Subject: elbow reducers for our rental robots

We build heavy robot arms and rent them to foundries and press shops, where strangers drive them hard and stop them with the red button. For the elbow we need a cycloidal reducer, 161 to 1, 3,000 a year.

It must give 3,100 N m at 15 rpm for 5,000 hours, and 7,750 N m when speeding up. The motor has 25 N m for the rated load. The reducer also carries the forearm: 19,600 N of thrust and a tilting moment of 7,000 N m, which an emergency stop can double. Lost motion should stay within 1 arcmin. The unit may weigh 55 kg and must come off the arm without hammering. It shares the arm's oil, at up to 80 °C.

The upper arm has a flat face, 291 mm across flats and 325 over its corners, which the reducer may not overhang. In it are a 280 H7 bore, 60 mm deep, sealed by an O-ring 275 x 3.5, and 16 M14 screws on a 305 mm circle, 6 and 15 degrees each side of the four diagonals. The forearm's face lies 86 mm away. It has a 140 mm spigot, under 5 mm high, and three clusters of M12 screws, 120 degrees apart: seven on a 202 mm circle at 12 degree steps, four on a 164 mm circle at 15 degree steps.

The motor's pinion sits on the centre line, 119.5 to 131.5 mm from the forearm's face: 12 teeth, module 2.5, 25 degrees, shifted 0.33, 35.5 mm across. Cables pass outside the joint.

We aim to pay no more than 1,500 euros. We expect a gearbox maker with machining, gear cutting, hardening and grinding, and the usual suppliers of castings, forgings, sheet metal, mouldings, sintered parts, bearings and seals.

## Design

**What the elbow asks**

At 161 to 1, the rated 3,100 N m needs 3,100 / 161 = 19.3 N m at the pinion without losses. The motor gives 25, so the efficiency must reach 77%. At 15 rpm the pinion turns at 2,415 rpm.

The forearm hangs on the reducer, so the main bearings belong inside it. Emergency stops size their raceways. The arm's faces fix the outline, and the pinion's position leaves 119.5 mm for everything below the gears.

**Splitting 161 to 1**

A pinion and spur gears drive cranks, and the cranks swing lobed discs inside a ring of pins. With 40 pins and 39 lobes, the cranks turn 40 times in the carrier for one output turn. Gears of 48 teeth on the 12-tooth pinion give 4 to 1, and the total is 1 + 4 × 40 = 161.

| Choice | Option | At the brief's limits | Verdict |
|---|---|---|---|
| Stages | one cycloid stage | about 160 pins on a 240 mm circle, 4.7 mm apart | too fine |
| | spur gears and cycloid | 40 pins, 18.8 mm apart | chosen |
| Split | 5 to 1 with 32 pins | 60-tooth gears put the cranks near 86 mm; their 54 mm disc bores reach the lobe roots | no room |
| Cranks | two | 3,100 / (2 × 0.071) = 21.8 kN each | heavier bearings |
| | three | 14.6 kN each, in the gaps between the forearm's screw clusters | chosen |
| Discs | one | 3,100 / 40 / 0.002 = 38.8 kN turning with the cranks, all on the main bearings | rough |
| | two, half an orbit apart | 19.4 kN each, opposed | chosen |
| | three | about 8 kg more, so 56 kg; the hold plate runs into the gears | too heavy |
| Inner raceways | separate rings | 8 mm rings leave 3 mm over the crank bores | too thin |
| | cut into the carrier | 10.9 mm of steel, two rings fewer | chosen, also for price |

**Cranks and spur gears**

Unshifted gears would put the cranks at 75.8 mm radius and leave 6.1 mm between crank bores and raceways. A shift of -1.7 brings the cranks in to 71 mm. The gears then measure 115 mm on shafts 123 mm apart, which leaves 8 mm between them. A stock module 2.5 hob cuts them.

Each crank has two 39 mm eccentrics with 2 mm throw. An eccentric takes 1,550 / (3 × 0.071) = 7.3 kN from the output torque and 19.4 / 3 = 6.5 kN from the drive. These add up to 13.7 kN once a turn, before the pins' push along the throw. Caged rollers of 7.5 mm run directly in the discs. Taper roller bearings 32205 carry the ends, and a ground shim takes up their play.

All three cranks must point the same way. One spline tooth is cut down and one hub groove is shallow, so a gear goes on only in time.

**Lobes and pins**

The busiest pin takes about 4 × 1,550 / (39 × 0.080) = 2.0 kN from a disc at rated torque. I estimate 1,400 MPa on the lobes, which calls for carburised steel against bearing steel pins.

The lobes stand a quarter pitch off the crank bores. Turned over, the same disc therefore runs half an orbit later, and one design serves twice. Profile correction leaves 0.003 mm on the working flanks and 0.021 at tips and roots. The pins have 0.002 mm of play in their grooves; 0.004 would add 0.09 arcmin of lost motion.

**Carrying the forearm**

Two rows of 36 balls, 16 mm across, stand back to back, 64 mm apart, with a 45 degree contact angle. Their load lines meet the axis 64 + 232 = 296 mm apart, so 7,000 N m puts 23.6 kN on each row. The top ball takes about 4.37 × 23.6 / (36 × cos 45°) = 4 kN, and 8 kN in an emergency stop. Thrust adds 19.6 / (36 × sin 45°) = 0.8 kN a ball, so the worst is about 9 kN before preload.

C45 with hardened raceways costs less than a carrier of bearing steel. Its core is soft, so the layer is 3.2 mm deep before grinding. Balls chosen by gauge set 19 to 31 microns of preload, and no pressed ring has to come out for it.

**Closing the carrier**

Three pillars pass through the discs to the hold plate, which carries half the torque: 3,875 N m at peak. Six M16 screws at 280 N m clamp with about 87 kN each. Friction holds 6 × 87 × 0.12 × 0.0845 = 5.3 kN m of torque alone. But the forearm also pushes the plate sideways with 23.6 kN, so a screw can see up to (3.875 / 0.0845 + 23.6) / 6 = 11.6 kN against its 87 × 0.12 = 10.4, and more in an emergency stop. Whether the taper pins can take the rest must be calculated before release; if not, the joint needs more clamping. Three taper pins bring the ground halves back to the same place; an M8 thread pulls them.

**Pieces and processes**

| Piece | Material | Process | What it asks of the shape |
|---|---|---|---|
| Case | ductile iron | sand cast, turned, broached, ground | bearing seats wider than the pin grooves, so a broach passes through |
| Output carrier | C45 | forged, turned, milled, induction hardened, ground | pillars that draw from a die |
| Hold plate | C45 | forged, turned, drilled, bored, induction hardened, ground | flat underside, ground to the pillars |
| Cycloid disc | 16MnCr5 | forged, turned, milled, carburised, press quenched, bores ground, lobes form ground | flat, with thick webs |
| Crankshaft | 16MnCr5 | forged, turned, hobbed, carburised, ground | centre holes, undercuts, hob run-out |
| Spur gear | 16MnCr5 | forged, turned, broached, hobbed, carburised, ground | through spline, flat faces |
| Ring pin | 100Cr6 | cropped from wire, hardened, ground centreless | plain cylinder |
| Outer ring | 100Cr6 | turned from tube, hardened, ground | open raceway |
| Ball cage | PA6-GF30 | injection moulded | pockets open along the axis |
| Crank washer, crank shim | spring steel | stamped, ground | flat rings |

One broach stroke cuts all forty grooves, so the tool sets their pitch. That choice follows from the price. The 39 hardened lobes of each disc are form ground, for accuracy: lapped against a master ring, and with pins 0.004 mm loose, I would expect 1 to 1.5 arcmin of lost motion.

**Bought parts, oil and cables**

Balls, roller sets, taper bearings, circlips, screws, taper pins and seals are bought. A 230 x 260 x 15 nitrile lip seal closes the output side; at 15 rpm it rubs at 0.18 m/s. The carrier's centre bore is 52 mm like the crank bores, so one size of cap closes all four. The input side is open to the arm's oil. The reducer has no cables or hoses.

**Building it up and taking it off**

1. Stand the carrier on its output face. Fit the lower circlips, bearing cups and ball row, then the case with its lower outer ring.
2. Stand in the cranks with their lower rollers, washers and cones.
3. Add the first disc, the upper rollers, the second disc turned over, and the pins.
4. Add the upper washers and cones, outer ring and ball row.
5. Fit the hold plate, taper pins and screws, then cups, shims and circlips.
6. Fit the gears between their circlips, then the seal and caps.

The gears come off from the input side. Deeper work is for the bench. Two tapped M10 holes in the flange push the unit off the arm.

**Check against the brief**

- Ratio 161 to 1: met.
- 3,100 N m from 25 N m: to be tested; it needs 77% efficiency.
- 5,000 hours: to be tested. I estimate 5,800 for the crank bearings, a thin margin.
- 7,750 N m: to be tested. The lobes would see about 1,400 × √2.5 = 2,200 MPa. The hold plate's joint is open until its sum is done.
- Thrust, tilting moment and its doubling: to be tested, above all the raceways on their soft core. The shear below the hardened layer, preload included, has to be worked out first.
- Lost motion of 1 arcmin: missed until a first unit measures within it. The drawn clearances sum to 0.78 (lobes and grooves 0.36, rollers 0.19, spline 0.09, gear mesh 0.14). They leave only 1 - 0.78 = 0.22 for errors of manufacture, or 5 microns at the lobes' 80 mm. Whether the ground lobes and broached grooves keep within that has to be worked out on the first unit, before release. Any closer fit that it asks for is not in the model.
- 55 kg: met, at about 48 by the drawn volumes: case 12.4, carrier and hold plate 17.7, discs 6.8, the rest 11.
- Arm, forearm and pinion: met but for the screw heads, with a 280 h7 ring, the O-ring's groove, a flange 291 mm across flats and 325 over its corners, faces 86 mm apart, a 140 H7 recess 5 mm deep and gears from 119.5 to 131.5 mm. The cranks reach 52 mm into the 60 mm bore. The flange ends level with the edges of the arm's face, which leaves only 2.25 mm of iron outside the screw holes at the lobes; the 21 mm heads of M14 socket screws stand 0.5 mm over that edge. The buyer has yet to say whether they may; if not, the heads must be turned down to 20 mm. Either way the pressure on their narrow seat needs checking.
- Removal without hammering: met, with the two jacking holes.
- Oil at 80 °C: to be tested on seals and cages.
- 3,000 a year: not shown; machine time for grinding 6,000 discs has still to be planned.
- 1,500 euros: not costed. Raceways in C45, the shared disc design, broached grooves, the stock hob and the single cap size serve it. Form grinding the lobes works against it and has still to be priced.

design.py (build123d, millimetres) builds the pieces and their assembly, and ends with product, the parts list, where each made piece names the folder of its shop programs. Its other words: bodies: what moves as one, the first standing still; joins: how the copies of a body hold; joints: a tree, each at 0 in the pose drawn; loops: pins that close a linkage; couples: gears, screws, belts and cables; order: each copy with the way it comes from, and how far; show: about six seconds of the product at work; stands: false if it is held, hung or bolted down; mounted: what a wall, door or bench holds; part_of: the larger machine; yearly: how many are made in a year; spec: the ratings, loads, sizes and flows of such a product.

FILE: design.py
"""Two-stage cycloidal reducer for the elbow of an industrial robot: 161 to 1, 3100 N m.

The motor's pinion turns three spur gears. Their crankshafts swing two lobed discs round inside forty pins,
and the discs creep back one lobe an orbit, taking the crankshafts and the carrier with them.
"""

import math

from build123d import *


# Case. Heights are measured from the output face.
CASE_FOOT = 5  # the output flange stands this far out of the case
FLANGE_Z, FLANGE_T = 40, 46
FLANGE_D, FLANGE_FLATS = 325, 291
RING_D, RING_H, MOUTH_D = 280, 28, 260  # locating ring, h7; the body below the flange is as large
FLANGE_TOP = FLANGE_Z + FLANGE_T
CASE_TOP = FLANGE_TOP + RING_H
RING_LEAD, LEAD_WIDE = 1.5, 0.7  # lead-ins of 25 degrees for the O-ring and the lip seal
RELIEF_W, RELIEF_DEEP = 3, 0.5
GROOVE_D, GROOVE_W, GROOVE_Z = 275, 5, 105.5  # empty: it takes the arm's O-ring 275 x 3.5 when the reducer is mounted
BOLT_CIRCLE, BOLT_HOLE = 305, 15.5  # ISO 273 medium clearance for M14
LOBES = (45, 135, 225, 315)
BOLT_ANGLES = [lobe + step for lobe in LOBES for step in (-15, -6, 6, 15)]
JACK_M = 10  # tapped right through: screws from the free side push the reducer off the arm
JACK_ANGLES = LOBES[1::2]
SEAT_D, SEAT_TOP = 258, 103  # main bearing seats, H6
SEAT_RELIEF_W, SEAT_RELIEF_DEEP = 2, 0.3  # for the wheel that grinds seats and shoulders
EDGE = 0.5  # lead-in of bores, seats and spigots
BREAK = 0.3  # on the edges of the flange, its holes and the counterbores

# Cycloid stage
MID_Z = 65  # the plane between the two discs
PINS, PIN_D, PIN_CIRCLE = 40, 9, 240  # pins are graded from 8.98 to 9.002 in steps of 2 microns, one grade to a case and its discs
PIN_ROOM, PIN_FLOAT, PIN_CHAMFER = 42, 0.2, 0.4  # between the outer rings
PIN_L = PIN_ROOM - PIN_FLOAT
PIN_GROOVE = PIN_D + 0.002
ECCENTRICITY = 2
DISC_LOBES = PINS - 1
DISC_W, DISC_HOLE = 19.5, 60
LOBE_PHASE = 90 / DISC_LOBES  # a quarter pitch off the crank bores: turned over, the same disc runs half an orbit later
TRIM_CIRCLE, TRIM_PIN = 0.07, 0.049  # profile correction: 0.021 of play at tips and roots, 0.003 on the working flanks
DISC_FLOAT = 0.1  # a side, to the lips of the outer rings
WINDOW_PLAY = 1  # round the pillars, beyond the orbit

# Main bearings: two angular contact rows, back to back, with their inner raceways ground into the carrier.
# The balls' gauge, in steps of 2 microns, sets 19 to 31 microns of preload; the pressed rings, and the float of discs and pins, stay as they are.
BALLS, BALL_D, BALL_CIRCLE = 36, 16, 232
CONTACT_ANGLE, RACE_R = 45, 8.3
RACE_HARD = 3.2  # depth of the induction hardened layer that carries each inner raceway on its soft core, before grinding
BALL_RISE = 11  # from the outer ring's back to the ball centres
ROW_Z = PIN_ROOM / 2 + BALL_RISE  # each row from the middle plane
OUTER_W, OUTER_MOUTH, OUTER_SHOULDER = 16, 252, 236  # shoulders carry the raceways on to 74 degrees or more
OUTER_TIGHT = 0.06
LIP_BORE, LIP_D, LIP_WEB = 226.6, 230.6, 1.5  # the lip keeps the pins in their grooves
LIP_H = PIN_ROOM / 2 - DISC_W - DISC_FLOAT
LAND_Z0, LAND_Z1 = MID_Z - PIN_ROOM / 2, MID_Z + PIN_ROOM / 2
CAGE_BORE, CAGE_D, CAGE_LOW, CAGE_HIGH = 217.6, 247.6, -9, 10  # heights from the ball centres
CAGE_WALL, CAGE_LEAN, POCKET = 4, 33, 16.2  # each pocket closes to 15.7 at both faces of the wall, and the ball snaps in
RACE_SHIFT_R = (RACE_R - BALL_D / 2) * math.cos(math.radians(CONTACT_ANGLE))
RACE_SHIFT_Z = (RACE_R - BALL_D / 2) * math.sin(math.radians(CONTACT_ANGLE))

# Carrier and hold plate
CARRIER_ANGLE = 27.5
CRANK_R, CRANK_ANGLES = 71, (0, 120, 240)
PILLAR_ANGLES = [angle + 60 for angle in CRANK_ANGLES]
DISC_GAP = 1  # from the discs to each half of the carrier
FLOOR_Z, PILLAR_TOP = MID_Z - DISC_W - DISC_GAP, MID_Z + DISC_W + DISC_GAP
PILLAR_NOSE, PILLAR_BACK, PILLAR_SPREAD, PILLAR_CORNER = 58, 84.5, 17, 13  # centres and radius of its corners
PILLAR_FILLET = 1
PLATE_D, PLATE_T, PLATE_BORE, PLATE_EDGE = 228, 30, 68, 1
PLATE_TOP = PILLAR_TOP + PLATE_T
SCREW_M, SCREW_L, SCREW_HEAD, SCREW_KEY = 16, 40, 24, 14  # ISO 4762, class 12.9, tightened to 280 N m with thread locker
SCREW_R, SCREW_APART = 84.5, 36
SCREW_HOLE, SCREW_SINK, SCREW_SINK_DEEP = 17.5, 26, 18
SCREW_TAP_DEEP, SCREW_DRILL, SCREW_DRILL_DEEP = 32, 14, 39
SCREW_SPREAD = math.degrees(math.asin(SCREW_APART / 2 / SCREW_R))
SCREW_ANGLES = [angle + side * SCREW_SPREAD for angle in PILLAR_ANGLES for side in (-1, 1)]
DOWEL_D, DOWEL_L, DOWEL_R, DOWEL_SUNK = 14, 45, 67.5, 7  # taper pins DIN 7978, named by their small end
DOWEL_TAPER, DOWEL_OVER = 1 / 50, 0.012  # driven 0.6 past where they touch, and free again after as much
DOWEL_HOLE_DEEP, DOWEL_DRILL, DOWEL_DRILL_DEEP = 26, 13.75, 28
DOWEL_M, DOWEL_THREAD, DOWEL_MOUTH = 8, 12, 16.2
OUTPUT_D = 230
SEAL_LEAD, SEAL_LEAD_WIDE = 7.5, 3.5  # the shaft chamfer of DIN 3760
PILOT_D, PILOT_DEEP = 140, 5  # H7 recess for the arm
ARM_M, ARM_DEEP, ARM_DRILL, ARM_DRILL_DEEP = 12, 18, 10.2, 24  # M12 holes for the arm
ARM_ROWS = {101: range(-36, 37, 12), 82: (-22.5, -7.5, 7.5, 22.5)}  # radius: angles in each cluster
ARM_HOLES = [(r, angle + step) for r, steps in ARM_ROWS.items() for angle in PILLAR_ANGLES for step in steps]

# Crank bearings: taper roller bearing 32205, bore circlip DIN 472 52 x 2. Both kinds of bearing last about 6000 hours at rated torque.
TAPER_BORE, TAPER_OD, TAPER_T, TAPER_CONE_W, TAPER_CUP_W, TAPER_CORNER = 25, 52, 19.25, 18, 16, 1
TAPER_ROLLER, TAPER_ROLLERS, TAPER_ANGLE, TAPER_LEAN, TAPER_APEX, TAPER_SPAN = 6.8, 16, 13.5, 11.5, -86, 97
BORE_CLIP_T, BORE_CLIP_GROOVE, BORE_CLIP_SLOT = 2, 55, 2.15
BORE_CLIP_LUG, BORE_CLIP_B, BORE_CLIP_HOLE, BORE_CLIP_GAP = 6.7, 4.7, 2.5, 8
WASHER_BORE, WASHER_D, WASHER_T = 25.4, 48, 1.5
SHIM_BORE, SHIM_D, SHIM_T = 43, 51.5, 1  # ground in grades to take up the bearings' play
CUP_Z = DISC_W + WASHER_T + TAPER_T  # each cup's back from the middle plane
LOWER_CLIP_Z, UPPER_CLIP_Z = MID_Z - CUP_Z - BORE_CLIP_T, MID_Z + CUP_Z + SHIM_T
ROLLERS, ROLLER_D, ROLLER_L, ROLLER_CAGE_W = 14, 7.5, 17, 19.2  # a bearing maker's special size for such cranks
ROLLER_PLAY = 0.004  # set by the grade of the rollers
ECCENTRIC_D = 39
DISC_BORE = ECCENTRIC_D + 2 * ROLLER_D

# Spur gears. They mesh with the pinion that comes with the motor: 12 teeth, shifted by 0.33, 35.5 across; the contact ratio is 1.35.
GEAR_TEETH, GEAR_D, GEAR_BACKLASH = 48, 115, 0.1
GEAR_MODULE, GEAR_PRESSURE, GEAR_SHIFT = 2.5, 25, -1.7  # the stock hob that gives these teeth their depth and thickness
HOB_CORNER = 0.2 * GEAR_MODULE
GEAR_Z, GEAR_W, GEAR_EDGE = 119.5, 12, 0.8
SPLINE_MODULE, SPLINE_TEETH, SPLINE_PRESSURE, SPLINE_SHIFT, SPLINE_D = 2, 10, 20, 1, 23
SPLINE_PLAY = 0.01  # a push fit: gears are matched to cranks after hardening
HUB_BORE, HUB_MAJOR = 20, 23.4  # the gear's inner spline
MASTER_FLAT, MASTER_PLAY = 10.5, 0.2  # one tooth is cut down and one groove is shallow, square to the throw: the gear goes on only in time
CLIP_T, CLIP_GROOVE, CLIP_SLOT = 1.2, 22, 1.3  # DIN 471 23 x 1.2
CLIP_LUG, CLIP_B, CLIP_HOLE, CLIP_WIDE, CLIP_GAP, CLIP_ANGLE = 4.3, 2.9, 2, 4, 3.6, 210

# Crankshaft. Its heights are measured from the middle plane.
CRANK_TOP = 138 - MID_Z
JOURNAL_D, JOURNAL_END = TAPER_BORE + 0.02, DISC_W + WASHER_T + TAPER_CONE_W + EDGE  # n6
WAIST_D, WAIST_W = 34, 2  # between the eccentrics
UNDERCUT_D, UNDERCUT_W = 24.4, 1.1
NECK_D, NECK_CORNER, SPLINE_Z = 18.6, 1.5, GEAR_Z - MID_Z - 3  # the hob runs out over the neck
CLIP_GROOVES = (GEAR_Z - MID_Z - CLIP_SLOT, GEAR_Z - MID_Z + GEAR_W)
CENTRE_MOUTH, CENTRE_PILOT, CENTRE_DEEP = 7, 3.15, 7  # DIN 332 form A
THROW_ANGLE = (-DISC_LOBES * (CARRIER_ANGLE + LOBE_PHASE)) % 360  # where the lower eccentrics point when the lobes mesh

# Seals
SEAL_W, SEAL_Z = 15, 6  # DIN 3760 230 x 260 x 15
OUTPUT_BORE = TAPER_OD  # the carrier's centre bore: one size of cap closes all four
CAP_W, CAP_WALL, CAP_Z = 7, 2, 8
SEAL_OVER, LIP_UNDER, CAP_OVER = 0.35, 1.5, 0.25  # the rubber's free sizes, against bore and shaft

BASE = (Align.CENTER, Align.CENTER, Align.MIN)
HANGING = (Align.CENTER, Align.CENTER, Align.MAX)


def polar(r, angle):
    return r * math.cos(math.radians(angle)), r * math.sin(math.radians(angle))


def round_the_axis(r, angles, z=0):
    return [Rot(0, 0, angle) * Pos(r, 0, z) for angle in angles]


def drilled(d, depth):
    """A blind hole down from z = 0, with the drill's point."""
    with BuildPart() as hole:
        with BuildSketch(Plane.XZ):
            Polygon((0, 0), (0, -depth - d / 2 / math.tan(math.radians(59))), (d / 2, -depth), (d / 2, 0), align=None)
        revolve(axis=Axis.Z)
    return hole.part


def stepped(d, depth, drill, drill_depth):
    """A blind hole that is tapped or reamed to d over part of its depth."""
    with BuildPart() as hole:
        add(drilled(drill, drill_depth))
        Cylinder(d / 2, depth, align=HANGING)
    return hole.part


def lead_in(d, size=EDGE):
    """The chamfer at the mouth of a hole that goes down from z = 0."""
    with BuildPart() as mouth:
        Cone(d / 2, d / 2 + size, size, align=HANGING)
    return mouth.part


def dowel_hole(z):
    """The diameter at height z of the taper that runs through the hold plate into a pillar."""
    return DOWEL_D - DOWEL_OVER + DOWEL_TAPER * (z - PLATE_TOP + DOWEL_SUNK + DOWEL_L)


def flat_ring(bore, d, thickness):
    with BuildPart() as ring:
        with BuildSketch():
            Circle(d / 2)
            Circle(bore / 2, mode=Mode.SUBTRACT)
        extrude(amount=thickness)
    return ring.part


def inner_race(ball_z, side, shoulder_d):
    """An inner raceway as (r, z): its shoulder, which lies above the balls if side is 1, and its bottom."""
    r, z = BALL_CIRCLE / 2 + RACE_SHIFT_R, ball_z - side * RACE_SHIFT_Z
    return (shoulder_d / 2, z + side * math.sqrt(RACE_R**2 - (r - shoulder_d / 2) ** 2)), (r - RACE_R, z)


def outer_race():
    """The outer ring's raceway as (r, z): its shoulder and its bottom."""
    r, z = BALL_CIRCLE / 2 - RACE_SHIFT_R, BALL_RISE + RACE_SHIFT_Z
    return (OUTER_SHOULDER / 2, z - math.sqrt(RACE_R**2 - (OUTER_SHOULDER / 2 - r) ** 2)), (r + RACE_R, z)


def flange_outline():
    with BuildSketch() as outline:
        Circle(FLANGE_D / 2)
        Rectangle(FLANGE_FLATS, FLANGE_FLATS, mode=Mode.INTERSECT)
    return outline.sketch


def pillar_outline(grow=0):
    """A pillar's pear-shaped section, on the +X axis."""
    with BuildSketch() as outline:
        with BuildLine():
            Polyline(polar(PILLAR_BACK, PILLAR_SPREAD), (PILLAR_NOSE, 0), polar(PILLAR_BACK, -PILLAR_SPREAD))
            CenterArc((0, 0), PILLAR_BACK, -PILLAR_SPREAD, 2 * PILLAR_SPREAD)
        make_face()
        offset(amount=PILLAR_CORNER + grow)
    return outline.sketch


def lobe_point(share):
    """A point of the disc's outline, so many pitches on from the root that lies on +X: an epicycloid, offset by the pin."""
    turn, circle = 2 * math.pi * share / DISC_LOBES, PIN_CIRCLE / 2 - TRIM_CIRCLE
    slow, fast = Vector(math.cos(turn), math.sin(turn)), Vector(math.cos(PINS * turn), math.sin(PINS * turn))
    normal = (slow * circle - fast * ECCENTRICITY * PINS).normalized()
    return slow * circle - fast * ECCENTRICITY - normal * (PIN_D / 2 - TRIM_PIN)


def root_diameter(module, teeth, shift):
    return module * (teeth - 2.5 + 2 * shift)


def involute(module, teeth, pressure_angle, shift, backlash, low, high):
    """A flank between two radii, as (radius, half the angle that the tooth takes there)."""
    pressure = math.radians(pressure_angle)
    thickness = module * (math.pi / 2 + 2 * shift * math.tan(pressure)) - backlash
    flank = []
    for r in (low + (high - low) * (k / 6) ** 1.5 for k in range(7)):
        here = math.acos(module * teeth / 2 * math.cos(pressure) / r)
        flank.append((r, math.degrees(thickness / (module * teeth) + math.tan(pressure) - pressure - math.tan(here) + here)))
    return flank


def gear_root():
    """The fillet that the hob's corner leaves, from the root circle up to the involute, in the same form."""
    pressure, pitch_r = math.radians(GEAR_PRESSURE), GEAR_MODULE * GEAR_TEETH / 2
    centre = root_diameter(GEAR_MODULE, GEAR_TEETH, GEAR_SHIFT) / 2 + HOB_CORNER
    aside = GEAR_MODULE * (math.pi / 4 - 1.25 * math.tan(pressure)) + GEAR_BACKLASH / 2 - HOB_CORNER * (1 - math.sin(pressure)) / math.cos(pressure)
    curve = []
    for slope in (k / 8 / math.tan(pressure) for k in range(9)):
        rolled, lean = (pitch_r - centre) * slope, math.atan(slope)
        x, y = centre - HOB_CORNER * math.cos(lean), rolled + HOB_CORNER * math.sin(lean)
        curve.append((math.hypot(x, y), 180 / GEAR_TEETH - math.degrees(math.atan2(y, x) - (rolled - aside) / pitch_r)))
    return curve


def toothed_outline(teeth, *curves):
    """Teeth whose flanks follow the curves from root to tip, with a gap on +X."""
    (root, foot), (tip, crest), pitch = curves[0][0], curves[-1][-1], 360 / teeth
    with BuildSketch() as outline:
        with BuildLine():
            for middle in ((k + 0.5) * pitch for k in range(teeth)):
                for curve in curves:
                    for side in (-1, 1):
                        Spline(*[polar(r, middle + side * half) for r, half in curve])
                RadiusArc(polar(tip, middle - crest), polar(tip, middle + crest), -tip)
                RadiusArc(polar(root, middle + foot), polar(root, middle + pitch - foot), -root)
        make_face()
    return outline.sketch


def gear_outline(tip_d):
    root = gear_root()
    return toothed_outline(GEAR_TEETH, root, involute(GEAR_MODULE, GEAR_TEETH, GEAR_PRESSURE, GEAR_SHIFT, GEAR_BACKLASH, root[-1][0], tip_d / 2))


def spline_outline(play, minor, major, flat):
    """The spline, with its master tooth on +Y."""
    with BuildSketch() as outline:
        add(toothed_outline(SPLINE_TEETH, involute(SPLINE_MODULE, SPLINE_TEETH, SPLINE_PRESSURE, SPLINE_SHIFT, play, minor / 2, major / 2)))
        with Locations((0, flat)):
            Rectangle(major, major, align=(Align.CENTER, Align.MIN), mode=Mode.SUBTRACT)
    return outline.sketch


def hub_outline():
    return spline_outline(0, HUB_BORE, HUB_MAJOR, MASTER_FLAT + MASTER_PLAY)


def make_case():
    body, mouth, seat, land = RING_D / 2, MOUTH_D / 2, SEAT_D / 2, PIN_CIRCLE / 2
    seal_top = SEAL_Z + SEAL_W
    with BuildPart() as case:
        with BuildSketch(Plane.XZ):
            Polygon(
                (mouth + LEAD_WIDE, CASE_FOOT), (body - EDGE, CASE_FOOT), (body, CASE_FOOT + EDGE),
                (body, CASE_TOP - RING_LEAD), (body - LEAD_WIDE, CASE_TOP), (mouth + EDGE, CASE_TOP), (mouth, CASE_TOP - EDGE),
                (mouth, SEAT_TOP + 1), (seat, SEAT_TOP), (seat, LAND_Z1), (land, LAND_Z1), (land, LAND_Z0), (seat, LAND_Z0),
                (seat, seal_top + EDGE), (seat + EDGE, seal_top), (mouth, seal_top), (mouth, CASE_FOOT + RING_LEAD), align=None)
        revolve(axis=Axis.Z)
        with BuildSketch(Plane.XY.offset(FLANGE_Z)):
            add(flange_outline())
            Circle(body, mode=Mode.SUBTRACT)
            with Locations(*round_the_axis(BOLT_CIRCLE / 2, BOLT_ANGLES)):
                Circle(BOLT_HOLE / 2, mode=Mode.SUBTRACT)
            with Locations(*round_the_axis(BOLT_CIRCLE / 2, JACK_ANGLES)):
                Circle(JACK_M / 2, mode=Mode.SUBTRACT)
        extrude(amount=FLANGE_T)
        under, over = case.faces().filter_by(Plane.XY).filter_by(lambda face: face.bounding_box().size.X > RING_D + 1).sort_by(Axis.Z)
        mouths = over.edges().filter_by(GeomType.CIRCLE).filter_by(lambda edge: edge.radius < BOLT_HOLE)
        chamfer(under.outer_wire().edges() + over.outer_wire().edges() + mouths, BREAK)
        with BuildSketch(Plane.XZ):  # O-ring groove, and the reliefs at the foot of the ring and of each seat
            with Locations((GROOVE_D / 2, GROOVE_Z)):
                Rectangle(RING_D - GROOVE_D, GROOVE_W, align=Align.MIN)
            with Locations((body - RELIEF_DEEP, FLANGE_TOP)):
                Rectangle(2 * RELIEF_DEEP, RELIEF_W, align=Align.MIN)
            with Locations((seat, LAND_Z0 - SEAT_RELIEF_W / 2), (seat, LAND_Z1 + SEAT_RELIEF_W / 2)):
                Rectangle(2 * SEAT_RELIEF_DEEP, SEAT_RELIEF_W)
        revolve(axis=Axis.Z, mode=Mode.SUBTRACT)
        with BuildSketch(Plane.XY.offset(LAND_Z0)):  # pin grooves
            with PolarLocations(land, PINS):
                Circle(PIN_GROOVE / 2)
        extrude(amount=LAND_Z1 - LAND_Z0, mode=Mode.SUBTRACT)
    return case.part


def make_output_carrier():
    shoulder, bottom = inner_race(MID_Z - ROW_Z, -1, OUTPUT_D)
    rim, bore, pilot = OUTPUT_D / 2, OUTPUT_BORE / 2, PILOT_D / 2
    with BuildPart() as carrier:
        with BuildSketch(Plane.XZ):
            with BuildLine():
                Polyline(bottom, (bottom[0], FLOOR_Z - EDGE), (bottom[0] - EDGE, FLOOR_Z), (bore, FLOOR_Z), (bore, PILOT_DEEP + EDGE),
                         (bore + EDGE, PILOT_DEEP), (pilot, PILOT_DEEP), (pilot, EDGE), (pilot + EDGE, 0), (rim - SEAL_LEAD_WIDE, 0), (rim, SEAL_LEAD), shoulder)
                RadiusArc(shoulder, bottom, RACE_R)
            make_face()
        revolve(axis=Axis.Z)
        with BuildSketch(Plane.XY.offset(FLOOR_Z)):
            with Locations(*round_the_axis(0, PILLAR_ANGLES)):
                add(pillar_outline())
        extrude(amount=PILLAR_TOP - FLOOR_Z)
        floor = carrier.faces().filter_by(Plane.XY).sort_by(Axis.Z)[-1 - len(PILLAR_ANGLES)]
        fillet([edge for wire in floor.inner_wires() if len(wire.edges()) > 1 for edge in wire.edges()], PILLAR_FILLET)
        with Locations(*round_the_axis(CRANK_R, CRANK_ANGLES)):
            Cylinder(TAPER_OD / 2, FLOOR_Z, align=BASE, mode=Mode.SUBTRACT)
            with Locations((0, 0, LOWER_CLIP_Z)):
                Cylinder(BORE_CLIP_GROOVE / 2, BORE_CLIP_SLOT, align=BASE, mode=Mode.SUBTRACT)
            with Locations((0, 0, FLOOR_Z)):
                add(lead_in(TAPER_OD), mode=Mode.SUBTRACT)
            with Locations(Rot(180, 0, 0)):
                add(lead_in(TAPER_OD), mode=Mode.SUBTRACT)
        with Locations(*round_the_axis(SCREW_R, SCREW_ANGLES, PILLAR_TOP)):
            add(stepped(SCREW_M, SCREW_TAP_DEEP, SCREW_DRILL, SCREW_DRILL_DEEP), mode=Mode.SUBTRACT)
        with Locations(*round_the_axis(DOWEL_R, PILLAR_ANGLES, PILLAR_TOP)):
            add(drilled(DOWEL_DRILL, DOWEL_DRILL_DEEP), mode=Mode.SUBTRACT)
            Cone(dowel_hole(PILLAR_TOP - DOWEL_HOLE_DEEP) / 2, dowel_hole(PILLAR_TOP) / 2, DOWEL_HOLE_DEEP, align=HANGING, mode=Mode.SUBTRACT)
            Cone(0, DOWEL_MOUTH / 2 - EDGE, DOWEL_MOUTH / 2 - EDGE, align=HANGING, mode=Mode.SUBTRACT)
        with Locations(*[Pos(*polar(r, angle)) * Rot(180, 0, 0) for r, angle in ARM_HOLES]):
            add(stepped(ARM_M, ARM_DEEP, ARM_DRILL, ARM_DRILL_DEEP), mode=Mode.SUBTRACT)
    return carrier.part


def make_hold_plate():
    shoulder, bottom = inner_race(MID_Z + ROW_Z - PILLAR_TOP, 1, PLATE_D)
    rim, bore = PLATE_D / 2, PLATE_BORE / 2
    with BuildPart() as plate:
        with BuildSketch(Plane.XZ):
            with BuildLine():
                Polyline(shoulder, (rim, PLATE_T - PLATE_EDGE), (rim - PLATE_EDGE, PLATE_T), (bore + PLATE_EDGE, PLATE_T),
                         (bore, PLATE_T - PLATE_EDGE), (bore, 0), (bottom[0] - EDGE, 0), (bottom[0], EDGE), bottom)
                RadiusArc(bottom, shoulder, RACE_R)
            make_face()
        revolve(axis=Axis.Z)
        with Locations(*round_the_axis(CRANK_R, CRANK_ANGLES, PLATE_T)):
            Hole(TAPER_OD / 2)
            add(lead_in(TAPER_OD), mode=Mode.SUBTRACT)
        with Locations(*round_the_axis(CRANK_R, CRANK_ANGLES, UPPER_CLIP_Z + BORE_CLIP_T - PILLAR_TOP)):
            Cylinder(BORE_CLIP_GROOVE / 2, BORE_CLIP_SLOT, align=HANGING, mode=Mode.SUBTRACT)
        with Locations(*round_the_axis(SCREW_R, SCREW_ANGLES, PLATE_T)):
            CounterBoreHole(SCREW_HOLE / 2, SCREW_SINK / 2, SCREW_SINK_DEEP)
            add(lead_in(SCREW_SINK, BREAK), mode=Mode.SUBTRACT)
        with Locations(*round_the_axis(DOWEL_R, PILLAR_ANGLES, PLATE_T)):
            Cone(dowel_hole(PILLAR_TOP) / 2, dowel_hole(PLATE_TOP) / 2, PLATE_T, align=HANGING, mode=Mode.SUBTRACT)
            Cone(0, DOWEL_MOUTH / 2, DOWEL_MOUTH / 2, align=HANGING, mode=Mode.SUBTRACT)
    return plate.part


def make_cycloid_disc():
    # The hardened lobes are form ground true to the crank bores
    with BuildLine() as lobe:
        Spline(*[lobe_point(k / 32 - 0.5) for k in range(33)], tangents=[polar(1, 90 + side * 180 / DISC_LOBES) for side in (-1, 1)])
    outline = Face(Wire([lobe.edge().rotate(Axis.Z, LOBE_PHASE + k * 360 / DISC_LOBES) for k in range(DISC_LOBES)]))
    with BuildPart() as disc:
        with BuildSketch():
            Circle(PIN_CIRCLE / 2)
            Circle(DISC_HOLE / 2, mode=Mode.SUBTRACT)
            with Locations(*round_the_axis(CRANK_R, CRANK_ANGLES)):
                Circle(DISC_BORE / 2, mode=Mode.SUBTRACT)
            with Locations(*round_the_axis(0, PILLAR_ANGLES)):
                add(pillar_outline(ECCENTRICITY + WINDOW_PLAY), mode=Mode.SUBTRACT)
        extrude(amount=DISC_W)
        chamfer([e for e in disc.edges().filter_by(GeomType.CIRCLE) if abs(e.radius - DISC_BORE / 2) < 0.01], EDGE)
        extrude(outline, amount=DISC_W, dir=(0, 0, 1), clean=False, mode=Mode.INTERSECT)
    return disc.part


def make_crankshaft():
    journal, neck, tip, undercut = JOURNAL_D / 2, NECK_D / 2, SPLINE_D / 2, UNDERCUT_D / 2
    with BuildPart() as crank:
        with BuildSketch(Plane.XZ) as section:
            Polygon(
                (0, -JOURNAL_END), (journal - EDGE, -JOURNAL_END), (journal, EDGE - JOURNAL_END), (journal, -DISC_W - UNDERCUT_W),
                (undercut, -DISC_W - UNDERCUT_W), (undercut, -DISC_W), (0, -DISC_W), align=None)
            mirror(about=Plane.XZ)
            Rectangle(undercut, 2 * DISC_W, align=(Align.MIN, Align.CENTER))
            with Locations((0, JOURNAL_END)):
                Rectangle(neck, SPLINE_Z - JOURNAL_END, align=Align.MIN)
            fillet([v for v in section.vertices() if math.dist((v.X, v.Y), (neck, JOURNAL_END)) < 0.01], NECK_CORNER)
        revolve(axis=Axis.Z)
        for side in (-1, 1):  # the lower eccentric points to +X
            with Locations((-side * ECCENTRICITY, 0, side * DISC_W / 2)):
                Cylinder(ECCENTRIC_D / 2, DISC_W)
        chamfer([e for e in crank.edges().filter_by(GeomType.CIRCLE) if e.radius > WAIST_D / 2 and abs(e.center().Z) > WAIST_W], EDGE)
        with BuildSketch(Plane.XZ):
            with Locations((WAIST_D, 0)):
                SlotOverall(WAIST_D, WAIST_W)
        revolve(axis=Axis.Z, mode=Mode.SUBTRACT)
        with BuildSketch(Plane.XY.offset(SPLINE_Z)):
            add(spline_outline(SPLINE_PLAY, root_diameter(SPLINE_MODULE, SPLINE_TEETH, SPLINE_SHIFT), SPLINE_D, MASTER_FLAT))
        extrude(amount=CRANK_TOP - SPLINE_Z)
        with BuildSketch(Plane.XZ):  # circlip grooves, the spline's lead-in and the centre holes
            with Locations(*[(CLIP_GROOVE / 2, z) for z in CLIP_GROOVES]):
                Rectangle(SPLINE_D - CLIP_GROOVE, CLIP_SLOT, align=Align.MIN)
            Polygon((tip - EDGE, CRANK_TOP), (tip + EDGE, CRANK_TOP - 2 * EDGE), (tip + EDGE, CRANK_TOP), align=None)
        revolve(axis=Axis.Z, mode=Mode.SUBTRACT)
        with Locations(Pos(0, 0, CRANK_TOP), Pos(0, 0, -JOURNAL_END) * Rot(180, 0, 0)):
            add(drilled(CENTRE_PILOT, CENTRE_DEEP), mode=Mode.SUBTRACT)
            Cone(0, CENTRE_MOUTH / 2, CENTRE_MOUTH / 2 / math.tan(math.radians(30)), align=HANGING, mode=Mode.SUBTRACT)
    return crank.part


def make_spur_gear():
    with BuildPart() as gear:
        Cylinder(GEAR_D / 2, GEAR_W, align=BASE)
        chamfer(gear.edges().filter_by(GeomType.CIRCLE), GEAR_EDGE)
        with BuildSketch():
            Circle(GEAR_D / 2 + GEAR_MODULE)
            add(gear_outline(GEAR_D + GEAR_EDGE), mode=Mode.SUBTRACT)
            add(hub_outline())
        extrude(amount=GEAR_W, mode=Mode.SUBTRACT)
    return gear.part


def make_ring_pin():
    with BuildPart() as pin:
        Cylinder(PIN_D / 2, PIN_L)
        chamfer(pin.edges().filter_by(GeomType.CIRCLE), PIN_CHAMFER)
    return pin.part


def make_outer_ring():
    shoulder, bottom = outer_race()
    rim = (SEAT_D + OUTER_TIGHT) / 2
    with BuildPart() as ring:
        with BuildSketch(Plane.XZ):
            with BuildLine():
                Polyline(bottom, (OUTER_MOUTH / 2, OUTER_W), (rim - EDGE, OUTER_W), (rim, OUTER_W - EDGE), (rim, 2 * EDGE), (rim - 2 * EDGE, 0),
                         (LIP_D / 2, 0), (LIP_D / 2, -LIP_H), (LIP_BORE / 2, -LIP_H), (LIP_BORE / 2, LIP_WEB), (LIP_D / 2, LIP_WEB),
                         (shoulder[0], 2 * LIP_WEB), shoulder)
                RadiusArc(shoulder, bottom, -RACE_R)
            make_face()
        revolve(axis=Axis.Z)
    return ring.part


def make_ball_cage():
    # A cone between the two raceways; the pockets open along the axis, so that a two-part mould draws them, and their bars wrap the balls
    with BuildPart() as pocket:
        Cylinder(POCKET / 2, 4 * BALL_D)
        Box(4 * BALL_D, 2 * BALL_D, POCKET, rotation=(0, CAGE_LEAN, 0), mode=Mode.INTERSECT)
    with BuildPart() as cage:
        with BuildSketch(Plane.XZ):
            with Locations((BALL_CIRCLE / 2, 0)):
                Rectangle(CAGE_WALL, 2 * BALL_D, rotation=-CAGE_LEAN)
            with Locations((CAGE_BORE / 2, CAGE_LOW)):
                Rectangle((CAGE_D - CAGE_BORE) / 2, CAGE_HIGH - CAGE_LOW, align=Align.MIN, mode=Mode.INTERSECT)
        revolve(axis=Axis.Z)
        with PolarLocations(BALL_CIRCLE / 2, BALLS, start_angle=180 / BALLS):
            add(pocket.part, mode=Mode.SUBTRACT)
    return cage.part


def make_crank_washer():
    return flat_ring(WASHER_BORE, WASHER_D, WASHER_T)


def make_crank_shim():
    return flat_ring(SHIM_BORE, SHIM_D, SHIM_T)


# Bought parts


def make_ball():
    with BuildPart() as ball:
        Sphere(BALL_D / 2)
    return ball.part


def make_roller_set():
    middle = (ECCENTRIC_D + ROLLER_D) / 2
    with BuildPart() as rollers:
        Cylinder(middle + 0.3 * ROLLER_D, ROLLER_CAGE_W)
        Cylinder(middle - 0.4 * ROLLER_D, ROLLER_CAGE_W, mode=Mode.SUBTRACT)
        Cylinder(middle + 0.1 * ROLLER_D, ROLLER_L + 0.3, mode=Mode.SUBTRACT)  # the cage is a channel, open inward
        with PolarLocations(middle, ROLLERS):
            Cylinder(ROLLER_D / 2 - ROLLER_PLAY / 4, ROLLER_L)
    return rollers.part


def make_bearing_cup():
    slope = math.tan(math.radians(TAPER_ANGLE))
    with BuildPart() as cup:
        Cylinder(TAPER_OD / 2, TAPER_CUP_W, align=BASE)
        fillet(cup.edges().filter_by(GeomType.CIRCLE).sort_by(Axis.Z)[0], TAPER_CORNER)
        Cone(0.04 - TAPER_APEX * slope, 0.04 + (TAPER_CUP_W - TAPER_APEX) * slope, TAPER_CUP_W, align=BASE, mode=Mode.SUBTRACT)
    return cup.part


def make_bearing_cone():
    half = math.radians(TAPER_ANGLE - TAPER_LEAN)  # the roller's own taper
    slope = math.tan(math.radians(TAPER_LEAN) - half)
    long, low, high = 0.68 * TAPER_T, 0.13 * TAPER_T, 0.81 * TAPER_T  # the raceway lies between two ribs
    r_low, r_high = (low - TAPER_APEX) * slope + 0.05, (high - TAPER_APEX) * slope + 0.05
    cage, sheet = (TAPER_BORE + TAPER_OD) / 4 + 0.2 * TAPER_ROLLER, 0.12 * TAPER_ROLLER
    front = TAPER_T - TAPER_CONE_W
    flare, rib = 0.41 * TAPER_T * math.tan(math.radians(TAPER_LEAN)), r_high + 0.35 * TAPER_ROLLER
    with BuildPart() as cone:
        with Locations((0, 0, (low + high) / 2)):
            Cone(cage - flare, cage + flare, 0.82 * TAPER_T)
            Cone(cage - flare - sheet, cage + flare - sheet, 0.82 * TAPER_T, mode=Mode.SUBTRACT)
        with Locations(*[Rot(0, 0, 360 * k / TAPER_ROLLERS) * Pos(0, 0, TAPER_APEX) * Rot(0, TAPER_LEAN, 0) * Pos(0, 0, TAPER_SPAN) for k in range(TAPER_ROLLERS)]):
            Cone((TAPER_SPAN - long / 2) * math.tan(half), (TAPER_SPAN + long / 2) * math.tan(half), long)
        with BuildSketch(Plane.XZ):
            Polygon((TAPER_BORE / 2, front), (r_low + sheet, front), (r_low + sheet, low), (r_low, low), (r_high, high), (rib, high), (rib, TAPER_T), (TAPER_BORE / 2, TAPER_T), align=None)
        revolve(axis=Axis.Z)
        fillet(cone.edges().filter_by(GeomType.CIRCLE).group_by(Axis.Z)[-1].sort_by(SortBy.RADIUS)[0], TAPER_CORNER)
    return cone.part


def make_bore_circlip():
    outer = BORE_CLIP_GROOVE / 2
    reach, across = outer - BORE_CLIP_LUG + BORE_CLIP_HOLE, BORE_CLIP_GAP / 2 + BORE_CLIP_HOLE
    turn = math.asin(across / reach)
    with BuildPart() as ring:
        with BuildSketch() as flat:
            Circle(outer + BORE_CLIP_B)
            with Locations((0, -0.2 * BORE_CLIP_B)):
                Circle(outer - 0.8 * BORE_CLIP_B, mode=Mode.SUBTRACT)  # off centre: the ring thins toward its lugs
            with Locations(Rot(0, 0, math.degrees(turn)) * Pos(-BORE_CLIP_GAP / 4, -outer)):
                Rectangle(2 * BORE_CLIP_HOLE + BORE_CLIP_GAP / 2, 2 * BORE_CLIP_LUG)
            mirror(about=Plane.YZ)
            Circle(outer, mode=Mode.INTERSECT)
            Rectangle(BORE_CLIP_GAP, 2 * outer, align=(Align.CENTER, Align.MAX), mode=Mode.SUBTRACT)
            fillet(flat.vertices(), 0.2 * BORE_CLIP_B)
            with Locations(*[(side * across, -reach * math.cos(turn)) for side in (-1, 1)]):
                Circle(BORE_CLIP_HOLE / 2, mode=Mode.SUBTRACT)  # for the pliers
        extrude(amount=BORE_CLIP_T)
    return ring.part


def make_shaft_circlip():
    inner, across = CLIP_GROOVE / 2, (CLIP_GAP + CLIP_WIDE) / 2
    down = math.sqrt((inner + CLIP_LUG - CLIP_HOLE) ** 2 - across**2)
    with BuildPart() as ring:
        with BuildSketch() as flat:
            with Locations((0, 0.2 * CLIP_B)):
                Circle(inner + 0.8 * CLIP_B)  # off centre: the ring thins toward its lugs
            with Locations((-across, -0.6 * inner), (across, -0.6 * inner)):
                Rectangle(CLIP_WIDE, inner + CLIP_LUG, align=(Align.CENTER, Align.MAX))
            Circle(inner + CLIP_LUG, mode=Mode.INTERSECT)
            Circle(inner, mode=Mode.SUBTRACT)
            Rectangle(CLIP_GAP, inner + 2 * CLIP_LUG, align=(Align.CENTER, Align.MAX), mode=Mode.SUBTRACT)
            fillet(flat.vertices(), 0.15 * CLIP_B)
            with Locations((-across, -down), (across, -down)):
                Circle(CLIP_HOLE / 2, mode=Mode.SUBTRACT)  # for the pliers
        extrude(amount=CLIP_T)
    return ring.part


def make_carrier_screw():
    with BuildPart() as screw:
        Cylinder(SCREW_HEAD / 2, SCREW_M, align=BASE)
        fillet(screw.edges().sort_by(Axis.Z)[-1], SCREW_M / 10)
        Cylinder(SCREW_M / 2, SCREW_L, align=HANGING)
        chamfer(screw.edges().sort_by(Axis.Z)[0], 0.6)
        with BuildSketch(Plane.XY.offset(SCREW_M)):
            RegularPolygon(SCREW_KEY / 2, 6, major_radius=False)
        extrude(amount=-0.55 * SCREW_M, mode=Mode.SUBTRACT)
        with Locations((0, 0, SCREW_M)):  # the socket's countersunk mouth
            Cone(0, 0.6 * SCREW_KEY, 0.6 * SCREW_KEY, align=HANGING, mode=Mode.SUBTRACT)
    return screw.part


def make_dowel():
    with BuildPart() as dowel:
        Cone(DOWEL_D / 2, (DOWEL_D + DOWEL_TAPER * DOWEL_L) / 2, DOWEL_L, align=HANGING)
        chamfer(dowel.edges().filter_by(GeomType.CIRCLE), EDGE)
        add(drilled(DOWEL_M, DOWEL_THREAD), mode=Mode.SUBTRACT)  # pulling thread
    return dowel.part


def make_lip_seal():
    r, h, w = (OUTPUT_D - LIP_UNDER) / 2, (MOUTH_D + SEAL_OVER - OUTPUT_D + LIP_UNDER) / 2, SEAL_W
    shell = [(0.93, 0), (1, 0.1), (1, 0.9), (0.98, 1), (0.76, 1), (0.72, 0.95), (0.72, 0.28)]
    lip = [(0.3, 0.28), (0.25, 0.42), (0.3, 0.56), (0.3, 0.76), (0.36, 0.8), (0.36, 0.88), (0.3, 0.95), (0.23, 0.95), (0, 0.72), (0.205, 0.28), (0.22, 0)]
    with BuildPart() as seal:
        with BuildSketch(Plane.XZ):
            with BuildLine():
                Polyline(*[(r + a * h, b * w) for a, b in shell], *[(r + a * w, b * w) for a, b in lip], close=True)
            make_face()
            with Locations((r + 0.34 * w, 0.66 * w)):
                Circle(0.07 * w)  # garter spring
        revolve(axis=Axis.Z)
    return seal.part


def make_sealing_cap():
    rim = (OUTPUT_BORE + CAP_OVER) / 2
    with BuildPart() as cap:
        Cylinder(rim, CAP_W, align=BASE)
        chamfer(cap.edges().filter_by(GeomType.CIRCLE), EDGE)
        with Locations((0, 0, CAP_WALL)):
            Cylinder(rim - CAP_WALL, CAP_W, align=BASE, mode=Mode.SUBTRACT)
    return cap.part


# Places
OVER = Rot(180, 0, 0)
CARRIER = Rot(0, 0, CARRIER_ANGLE)
CRANK_AT = [polar(CRANK_R, CARRIER_ANGLE + angle) for angle in CRANK_ANGLES]
THROWS = [polar(side * ECCENTRICITY, THROW_ANGLE) for side in (1, -1)]  # of the lower and the upper disc
CRANKS = [Pos(x, y, MID_Z) * Rot(0, 0, THROW_ANGLE) for x, y in CRANK_AT]
ROWS = [Pos(0, 0, MID_Z) * OVER, Pos(0, 0, MID_Z)]  # the lower and the upper main bearing
BALL_ANGLES = [k * 360 / BALLS for k in range(BALLS)]

if __name__ == "__main__":
    disc, crankshaft, gear, pin = make_cycloid_disc(), make_crankshaft(), make_spur_gear(), make_ring_pin()
    outer_ring, cage, ball, washer, shim = make_outer_ring(), make_ball_cage(), make_ball(), make_crank_washer(), make_crank_shim()
    rollers, cup, cone, bore_clip, clip = make_roller_set(), make_bearing_cup(), make_bearing_cone(), make_bore_circlip(), make_shaft_circlip()
    screw, dowel, cap = make_carrier_screw(), make_dowel(), make_sealing_cap()
    assembly = Compound(children=[
        Location((0, 0, 0)) * make_case(),  # Case-1
        CARRIER * make_output_carrier(),  # Output carrier-1
        CARRIER * Pos(0, 0, PILLAR_TOP) * make_hold_plate(),  # Hold plate-1
        Pos(*THROWS[0], MID_Z - DISC_W) * CARRIER * disc,  # Cycloid disc-1
        Pos(*THROWS[1], MID_Z + DISC_W) * CARRIER * OVER * disc,  # Cycloid disc-2
        *[place * crankshaft for place in CRANKS],  # Crankshaft
        *[place * Pos(0, 0, GEAR_Z - MID_Z) * gear for place in CRANKS],  # Spur gear
        *[place * pin for place in round_the_axis(PIN_CIRCLE / 2, [k * 360 / PINS for k in range(PINS)], MID_Z)],  # Ring pin
        *[row * Pos(0, 0, PIN_ROOM / 2) * outer_ring for row in ROWS],  # Outer ring
        *[row * Pos(0, 0, ROW_Z) * Rot(0, 0, 180 / BALLS) * cage for row in ROWS],  # Ball cage
        *[Pos(*polar(BALL_CIRCLE / 2, angle), MID_Z + side * ROW_Z) * ball for side in (-1, 1) for angle in BALL_ANGLES],  # Ball
        *[place * Pos(-side * ECCENTRICITY, 0, side * DISC_W / 2) * rollers for side in (-1, 1) for place in CRANKS],  # Roller set
        *[place * Pos(0, 0, z) * washer for z in (-DISC_W - WASHER_T, DISC_W) for place in CRANKS],  # Crank washer
        *[place * turn * Pos(0, 0, -CUP_Z) * cone for turn in (Location(), OVER) for place in CRANKS],  # Bearing cone
        *[place * turn * Pos(0, 0, -CUP_Z) * cup for turn in (Location(), OVER) for place in CRANKS],  # Bearing cup
        *[place * Pos(0, 0, CUP_Z) * shim for place in CRANKS],  # Crank shim
        *[Pos(x, y, z) * bore_clip for z in (LOWER_CLIP_Z, UPPER_CLIP_Z) for x, y in CRANK_AT],  # Bore circlip
        *[Pos(x, y, z) * Rot(0, 0, CLIP_ANGLE) * clip for z in (GEAR_Z - CLIP_T, GEAR_Z + GEAR_W) for x, y in CRANK_AT],  # Shaft circlip
        *[CARRIER * place * screw for place in round_the_axis(SCREW_R, SCREW_ANGLES, PLATE_TOP - SCREW_SINK_DEEP)],  # Carrier screw
        *[CARRIER * place * dowel for place in round_the_axis(DOWEL_R, PILLAR_ANGLES, PLATE_TOP - DOWEL_SUNK)],  # Dowel
        Pos(0, 0, SEAL_Z) * make_lip_seal(),  # Lip seal-1
        *[Pos(x, y, CAP_Z) * cap for x, y in [*CRANK_AT, (0, 0)]],  # Sealing cap
    ])


def copies(name, first, last):
    return [f"{name}-{k}" for k in range(first, last + 1)]


def put(names, way, travel):
    return {"put": names, "from": way, "travel": travel}


def ball_row(row, side, travel):
    """A row is filled aside and goes in as one. The balls snap into their pockets from above, square to the cage."""
    out, up, first = math.cos(math.radians(CAGE_LEAN)), math.sin(math.radians(CAGE_LEAN)), (row - 1) * BALLS + 1
    balls = [put([f"Ball-{first + k}"], [*polar(-side * out, angle), up], 2 * BALL_D) for k, angle in enumerate(BALL_ANGLES)]
    return [{"group": f"ball row {row}", "steps": [{"put": [f"Ball cage-{row}"]}, *balls]}, put([f"@ball row {row}"], UP, travel)]


UP, DOWN = [0, 0, 1], [0, 0, -1]
THREE = (1, 2, 3)
RATED_TORQUE, PINION_TORQUE, PINION_TEETH = 3100, 25, 12  # torques in N m
TAPER_BEARING = {"bought": "taper roller bearing 32205, 25 x 52 x 19.25", "material": "bearing steel 100Cr6", "finish": "ground steel"}
CIRCLIP = {"material": "spring steel", "finish": "blackened spring steel"}
NITRILE = {"material": "rubber NBR", "finish": "black rubber"}

product = {
    "name": "Cycloidal reducer for a robot's third axis",
    "yearly": 3000,
    "part_of": "industrial robot arm",
    "stands": False,
    "mounted": ["Case-1"],
    "pieces": {
        "Case": {"folder": "case", "material": "ductile iron", "finish": "#d5d9d8 paint", "inside": "steel"},  # ring and flange faces stay bare
        "Output carrier": {"folder": "output_carrier", "material": "steel C45", "finish": "ground steel"},
        "Hold plate": {"folder": "hold_plate", "material": "steel C45", "finish": "#c8c8c6 steel"},
        "Cycloid disc": {"folder": "cycloid_disc", "material": "case-hardening steel 16MnCr5", "finish": "ground steel"},
        "Crankshaft": {"folder": "crankshaft", "material": "case-hardening steel 16MnCr5", "finish": "#b3ada8 steel"},
        "Spur gear": {"folder": "spur_gear", "material": "case-hardening steel 16MnCr5", "finish": "#b3ada8 steel"},
        "Ring pin": {"folder": "ring_pin", "material": "bearing steel 100Cr6", "finish": "ground steel"},
        "Outer ring": {"folder": "outer_ring", "material": "bearing steel 100Cr6", "finish": "ground steel"},
        "Ball cage": {"folder": "ball_cage", "material": "PA6-GF30", "finish": "#6e3219 plastic"},
        "Crank washer": {"folder": "crank_washer", "material": "spring steel", "finish": "ground steel"},
        "Crank shim": {"folder": "crank_shim", "material": "spring steel", "finish": "ground steel"},
        "Ball": {"bought": f"BALL {BALL_D}"},
        "Roller set": {"bought": "roller and cage bearing 39 x 54 x 19.2", "material": "bearing steel 100Cr6", "finish": "bright steel", "grams": 108},
        "Bearing cone": {**TAPER_BEARING, "grams": 127},
        "Bearing cup": {**TAPER_BEARING, "grams": 62},
        "Bore circlip": {"bought": "bore circlip DIN 472 52 x 2, groove 55 x 2.15", **CIRCLIP, "grams": 8.2},
        "Shaft circlip": {"bought": "shaft circlip DIN 471 23 x 1.2, groove 22 x 1.3", **CIRCLIP, "grams": 1.6},
        "Carrier screw": {"bought": f"ISO4762 M{SCREW_M}x{SCREW_L}", "finish": "blackened steel"},
        "Dowel": {"bought": "taper pin 14 x 45, 1:50, with M8 pulling thread, DIN 7978 A", "material": "steel", "finish": "ground steel", "grams": 53},
        "Lip seal": {"bought": "rotary shaft seal 230 x 260 x 15, type A, nbr", **NITRILE, "grams": 380},
        "Sealing cap": {"bought": "sealing cap VK 52 x 7, nbr on steel", **NITRILE, "grams": 19},
    },
    "bodies": {
        "case": ["Case-1"],
        "carrier": ["Output carrier-1", "Hold plate-1", *copies("Carrier screw", 1, 6), *copies("Dowel", 1, 3), *copies("Bearing cup", 1, 6),
                    *copies("Crank shim", 1, 3), *copies("Bore circlip", 1, 6), *copies("Sealing cap", 1, 4)],
        **{f"crank {k}": [f"Crankshaft-{k}", f"Spur gear-{k}", *[f"{name}-{n}" for name in ("Roller set", "Crank washer", "Bearing cone", "Shaft circlip") for n in (k, k + 3)]] for k in THREE},
        "lower disc": ["Cycloid disc-1"],
        "upper disc": ["Cycloid disc-2"],
    },
    "joins": [
        *[[name, "Case-1", "press"] for name in ("Outer ring-1", "Outer ring-2", "Lip seal-1")],
        *[[name, "Output carrier-1", "press"] for name in (*copies("Sealing cap", 1, 4), *copies("Dowel", 1, 3))],
        *[[name, "Hold plate-1", "press"] for name in copies("Dowel", 1, 3)],
        *[[name, f"Ball cage-{row}", "snap"] for row in (1, 2) for name in copies("Ball", (row - 1) * BALLS + 1, row * BALLS)],
        *[[f"Bearing cone-{n}", f"Crankshaft-{k}", "press"] for k in THREE for n in (k, k + 3)],
        *[[f"Shaft circlip-{n}", f"Crankshaft-{k}", "snap"] for k in THREE for n in (k, k + 3)],
        *[[f"Bore circlip-{k}", "Output carrier-1", "snap"] for k in THREE],
        *[[f"Bore circlip-{k + 3}", "Hold plate-1", "snap"] for k in THREE],
    ],
    "joints": [
        {"name": "output", "type": "hinge", "on": "case", "moves": "carrier", "at": [0, 0, MID_Z], "axis": UP},
        *[{"name": f"crank {k}", "type": "hinge", "on": "carrier", "moves": f"crank {k}", "at": [x, y, MID_Z], "axis": UP} for k, (x, y) in zip(THREE, CRANK_AT)],
        *[{"name": name, "type": "hinge", "on": "crank 1", "moves": name, "at": [CRANK_AT[0][0] + dx, CRANK_AT[0][1] + dy, MID_Z + side * DISC_W / 2], "axis": UP}
          for name, (dx, dy), side in zip(("lower disc", "upper disc"), THROWS, (-1, 1))],
    ],
    "loops": [{"between": [name, f"crank {k}"], "at": [x + dx, y + dy, MID_Z + side * DISC_W / 2], "axis": UP}
              for name, (dx, dy), side in zip(("lower disc", "upper disc"), THROWS, (-1, 1)) for k, (x, y) in zip(THREE[1:], CRANK_AT[1:])],
    "couples": [{"follows": "output", "drive": "crank 1", "ratio": -1 / PINS, "between": ["Cycloid disc-1", "Ring pin-37"]}],
    "order": [
        {"put": ["Output carrier-1"]},
        put(copies("Bore circlip", 1, 3), UP, 70),
        put(copies("Bearing cup", 1, 3), UP, 70),
        *ball_row(1, -1, 70),
        {"group": "case", "steps": [{"put": ["Case-1"]}, put(["Outer ring-1"], DOWN, 50)]},
        put(["@case"], UP, 100),
        *[step for k in THREE for step in (
            {"group": f"crank {k}", "steps": [{"put": [f"Crankshaft-{k}"]}, *[put([f"{name}-{k}"], DOWN, 50) for name in ("Roller set", "Crank washer", "Bearing cone")]]},
            put([f"@crank {k}"], UP, 170))],
        put(["Cycloid disc-1"], UP, 190),
        put(copies("Roller set", 4, 6), UP, 210),
        put(["Cycloid disc-2"], UP, 230),
        put(copies("Ring pin", 1, PINS), UP, 240),
        put(copies("Crank washer", 4, 6), UP, 250),
        put(copies("Bearing cone", 4, 6), UP, 260),
        put(["Outer ring-2"], UP, 300),
        *ball_row(2, 1, 320),
        put(["Hold plate-1"], UP, 360),
        put(copies("Dowel", 1, 3), UP, 410),
        put(copies("Carrier screw", 1, 6), UP, 420),
        put(copies("Bearing cup", 4, 6), UP, 420),
        put(copies("Crank shim", 1, 3), UP, 430),
        put(copies("Bore circlip", 4, 6), UP, 440),
        put(copies("Shaft circlip", 1, 3), UP, 450),
        put(copies("Spur gear", 1, 3), UP, 470),
        put(copies("Shaft circlip", 4, 6), UP, 490),
        put(["Lip seal-1"], DOWN, 30),
        put(copies("Sealing cap", 1, 4), DOWN, 30),
    ],
    "show": [{"move": {"crank 1": 720}, "seconds": 2}, {"move": {"crank 1": 3600}, "seconds": 4, "steady": True}],
    "spec": {
        "grams": 50000,
        "size": [FLANGE_FLATS, FLANGE_FLATS, MID_Z + CRANK_TOP],
        "loads": [
            {"joint": "output", "newton_metres": RATED_TORQUE}, {"joint": "output", "newton_metres": 2.5 * RATED_TORQUE},
            {"on": "Output carrier-1", "newtons": 19600, "way": UP}, {"on": "Output carrier-1", "newtons": 7000, "way": [1, 0, 0], "at": [0, 0, MID_Z - 1000]}],
        "work": [{"drive": "crank 1", "by": "motor", "out": "output", "travel": 360 / PINS, "newtons": 1000 * RATED_TORQUE, "rated": 1000 * PINION_TORQUE * GEAR_TEETH / PINION_TEETH}],
    },
}
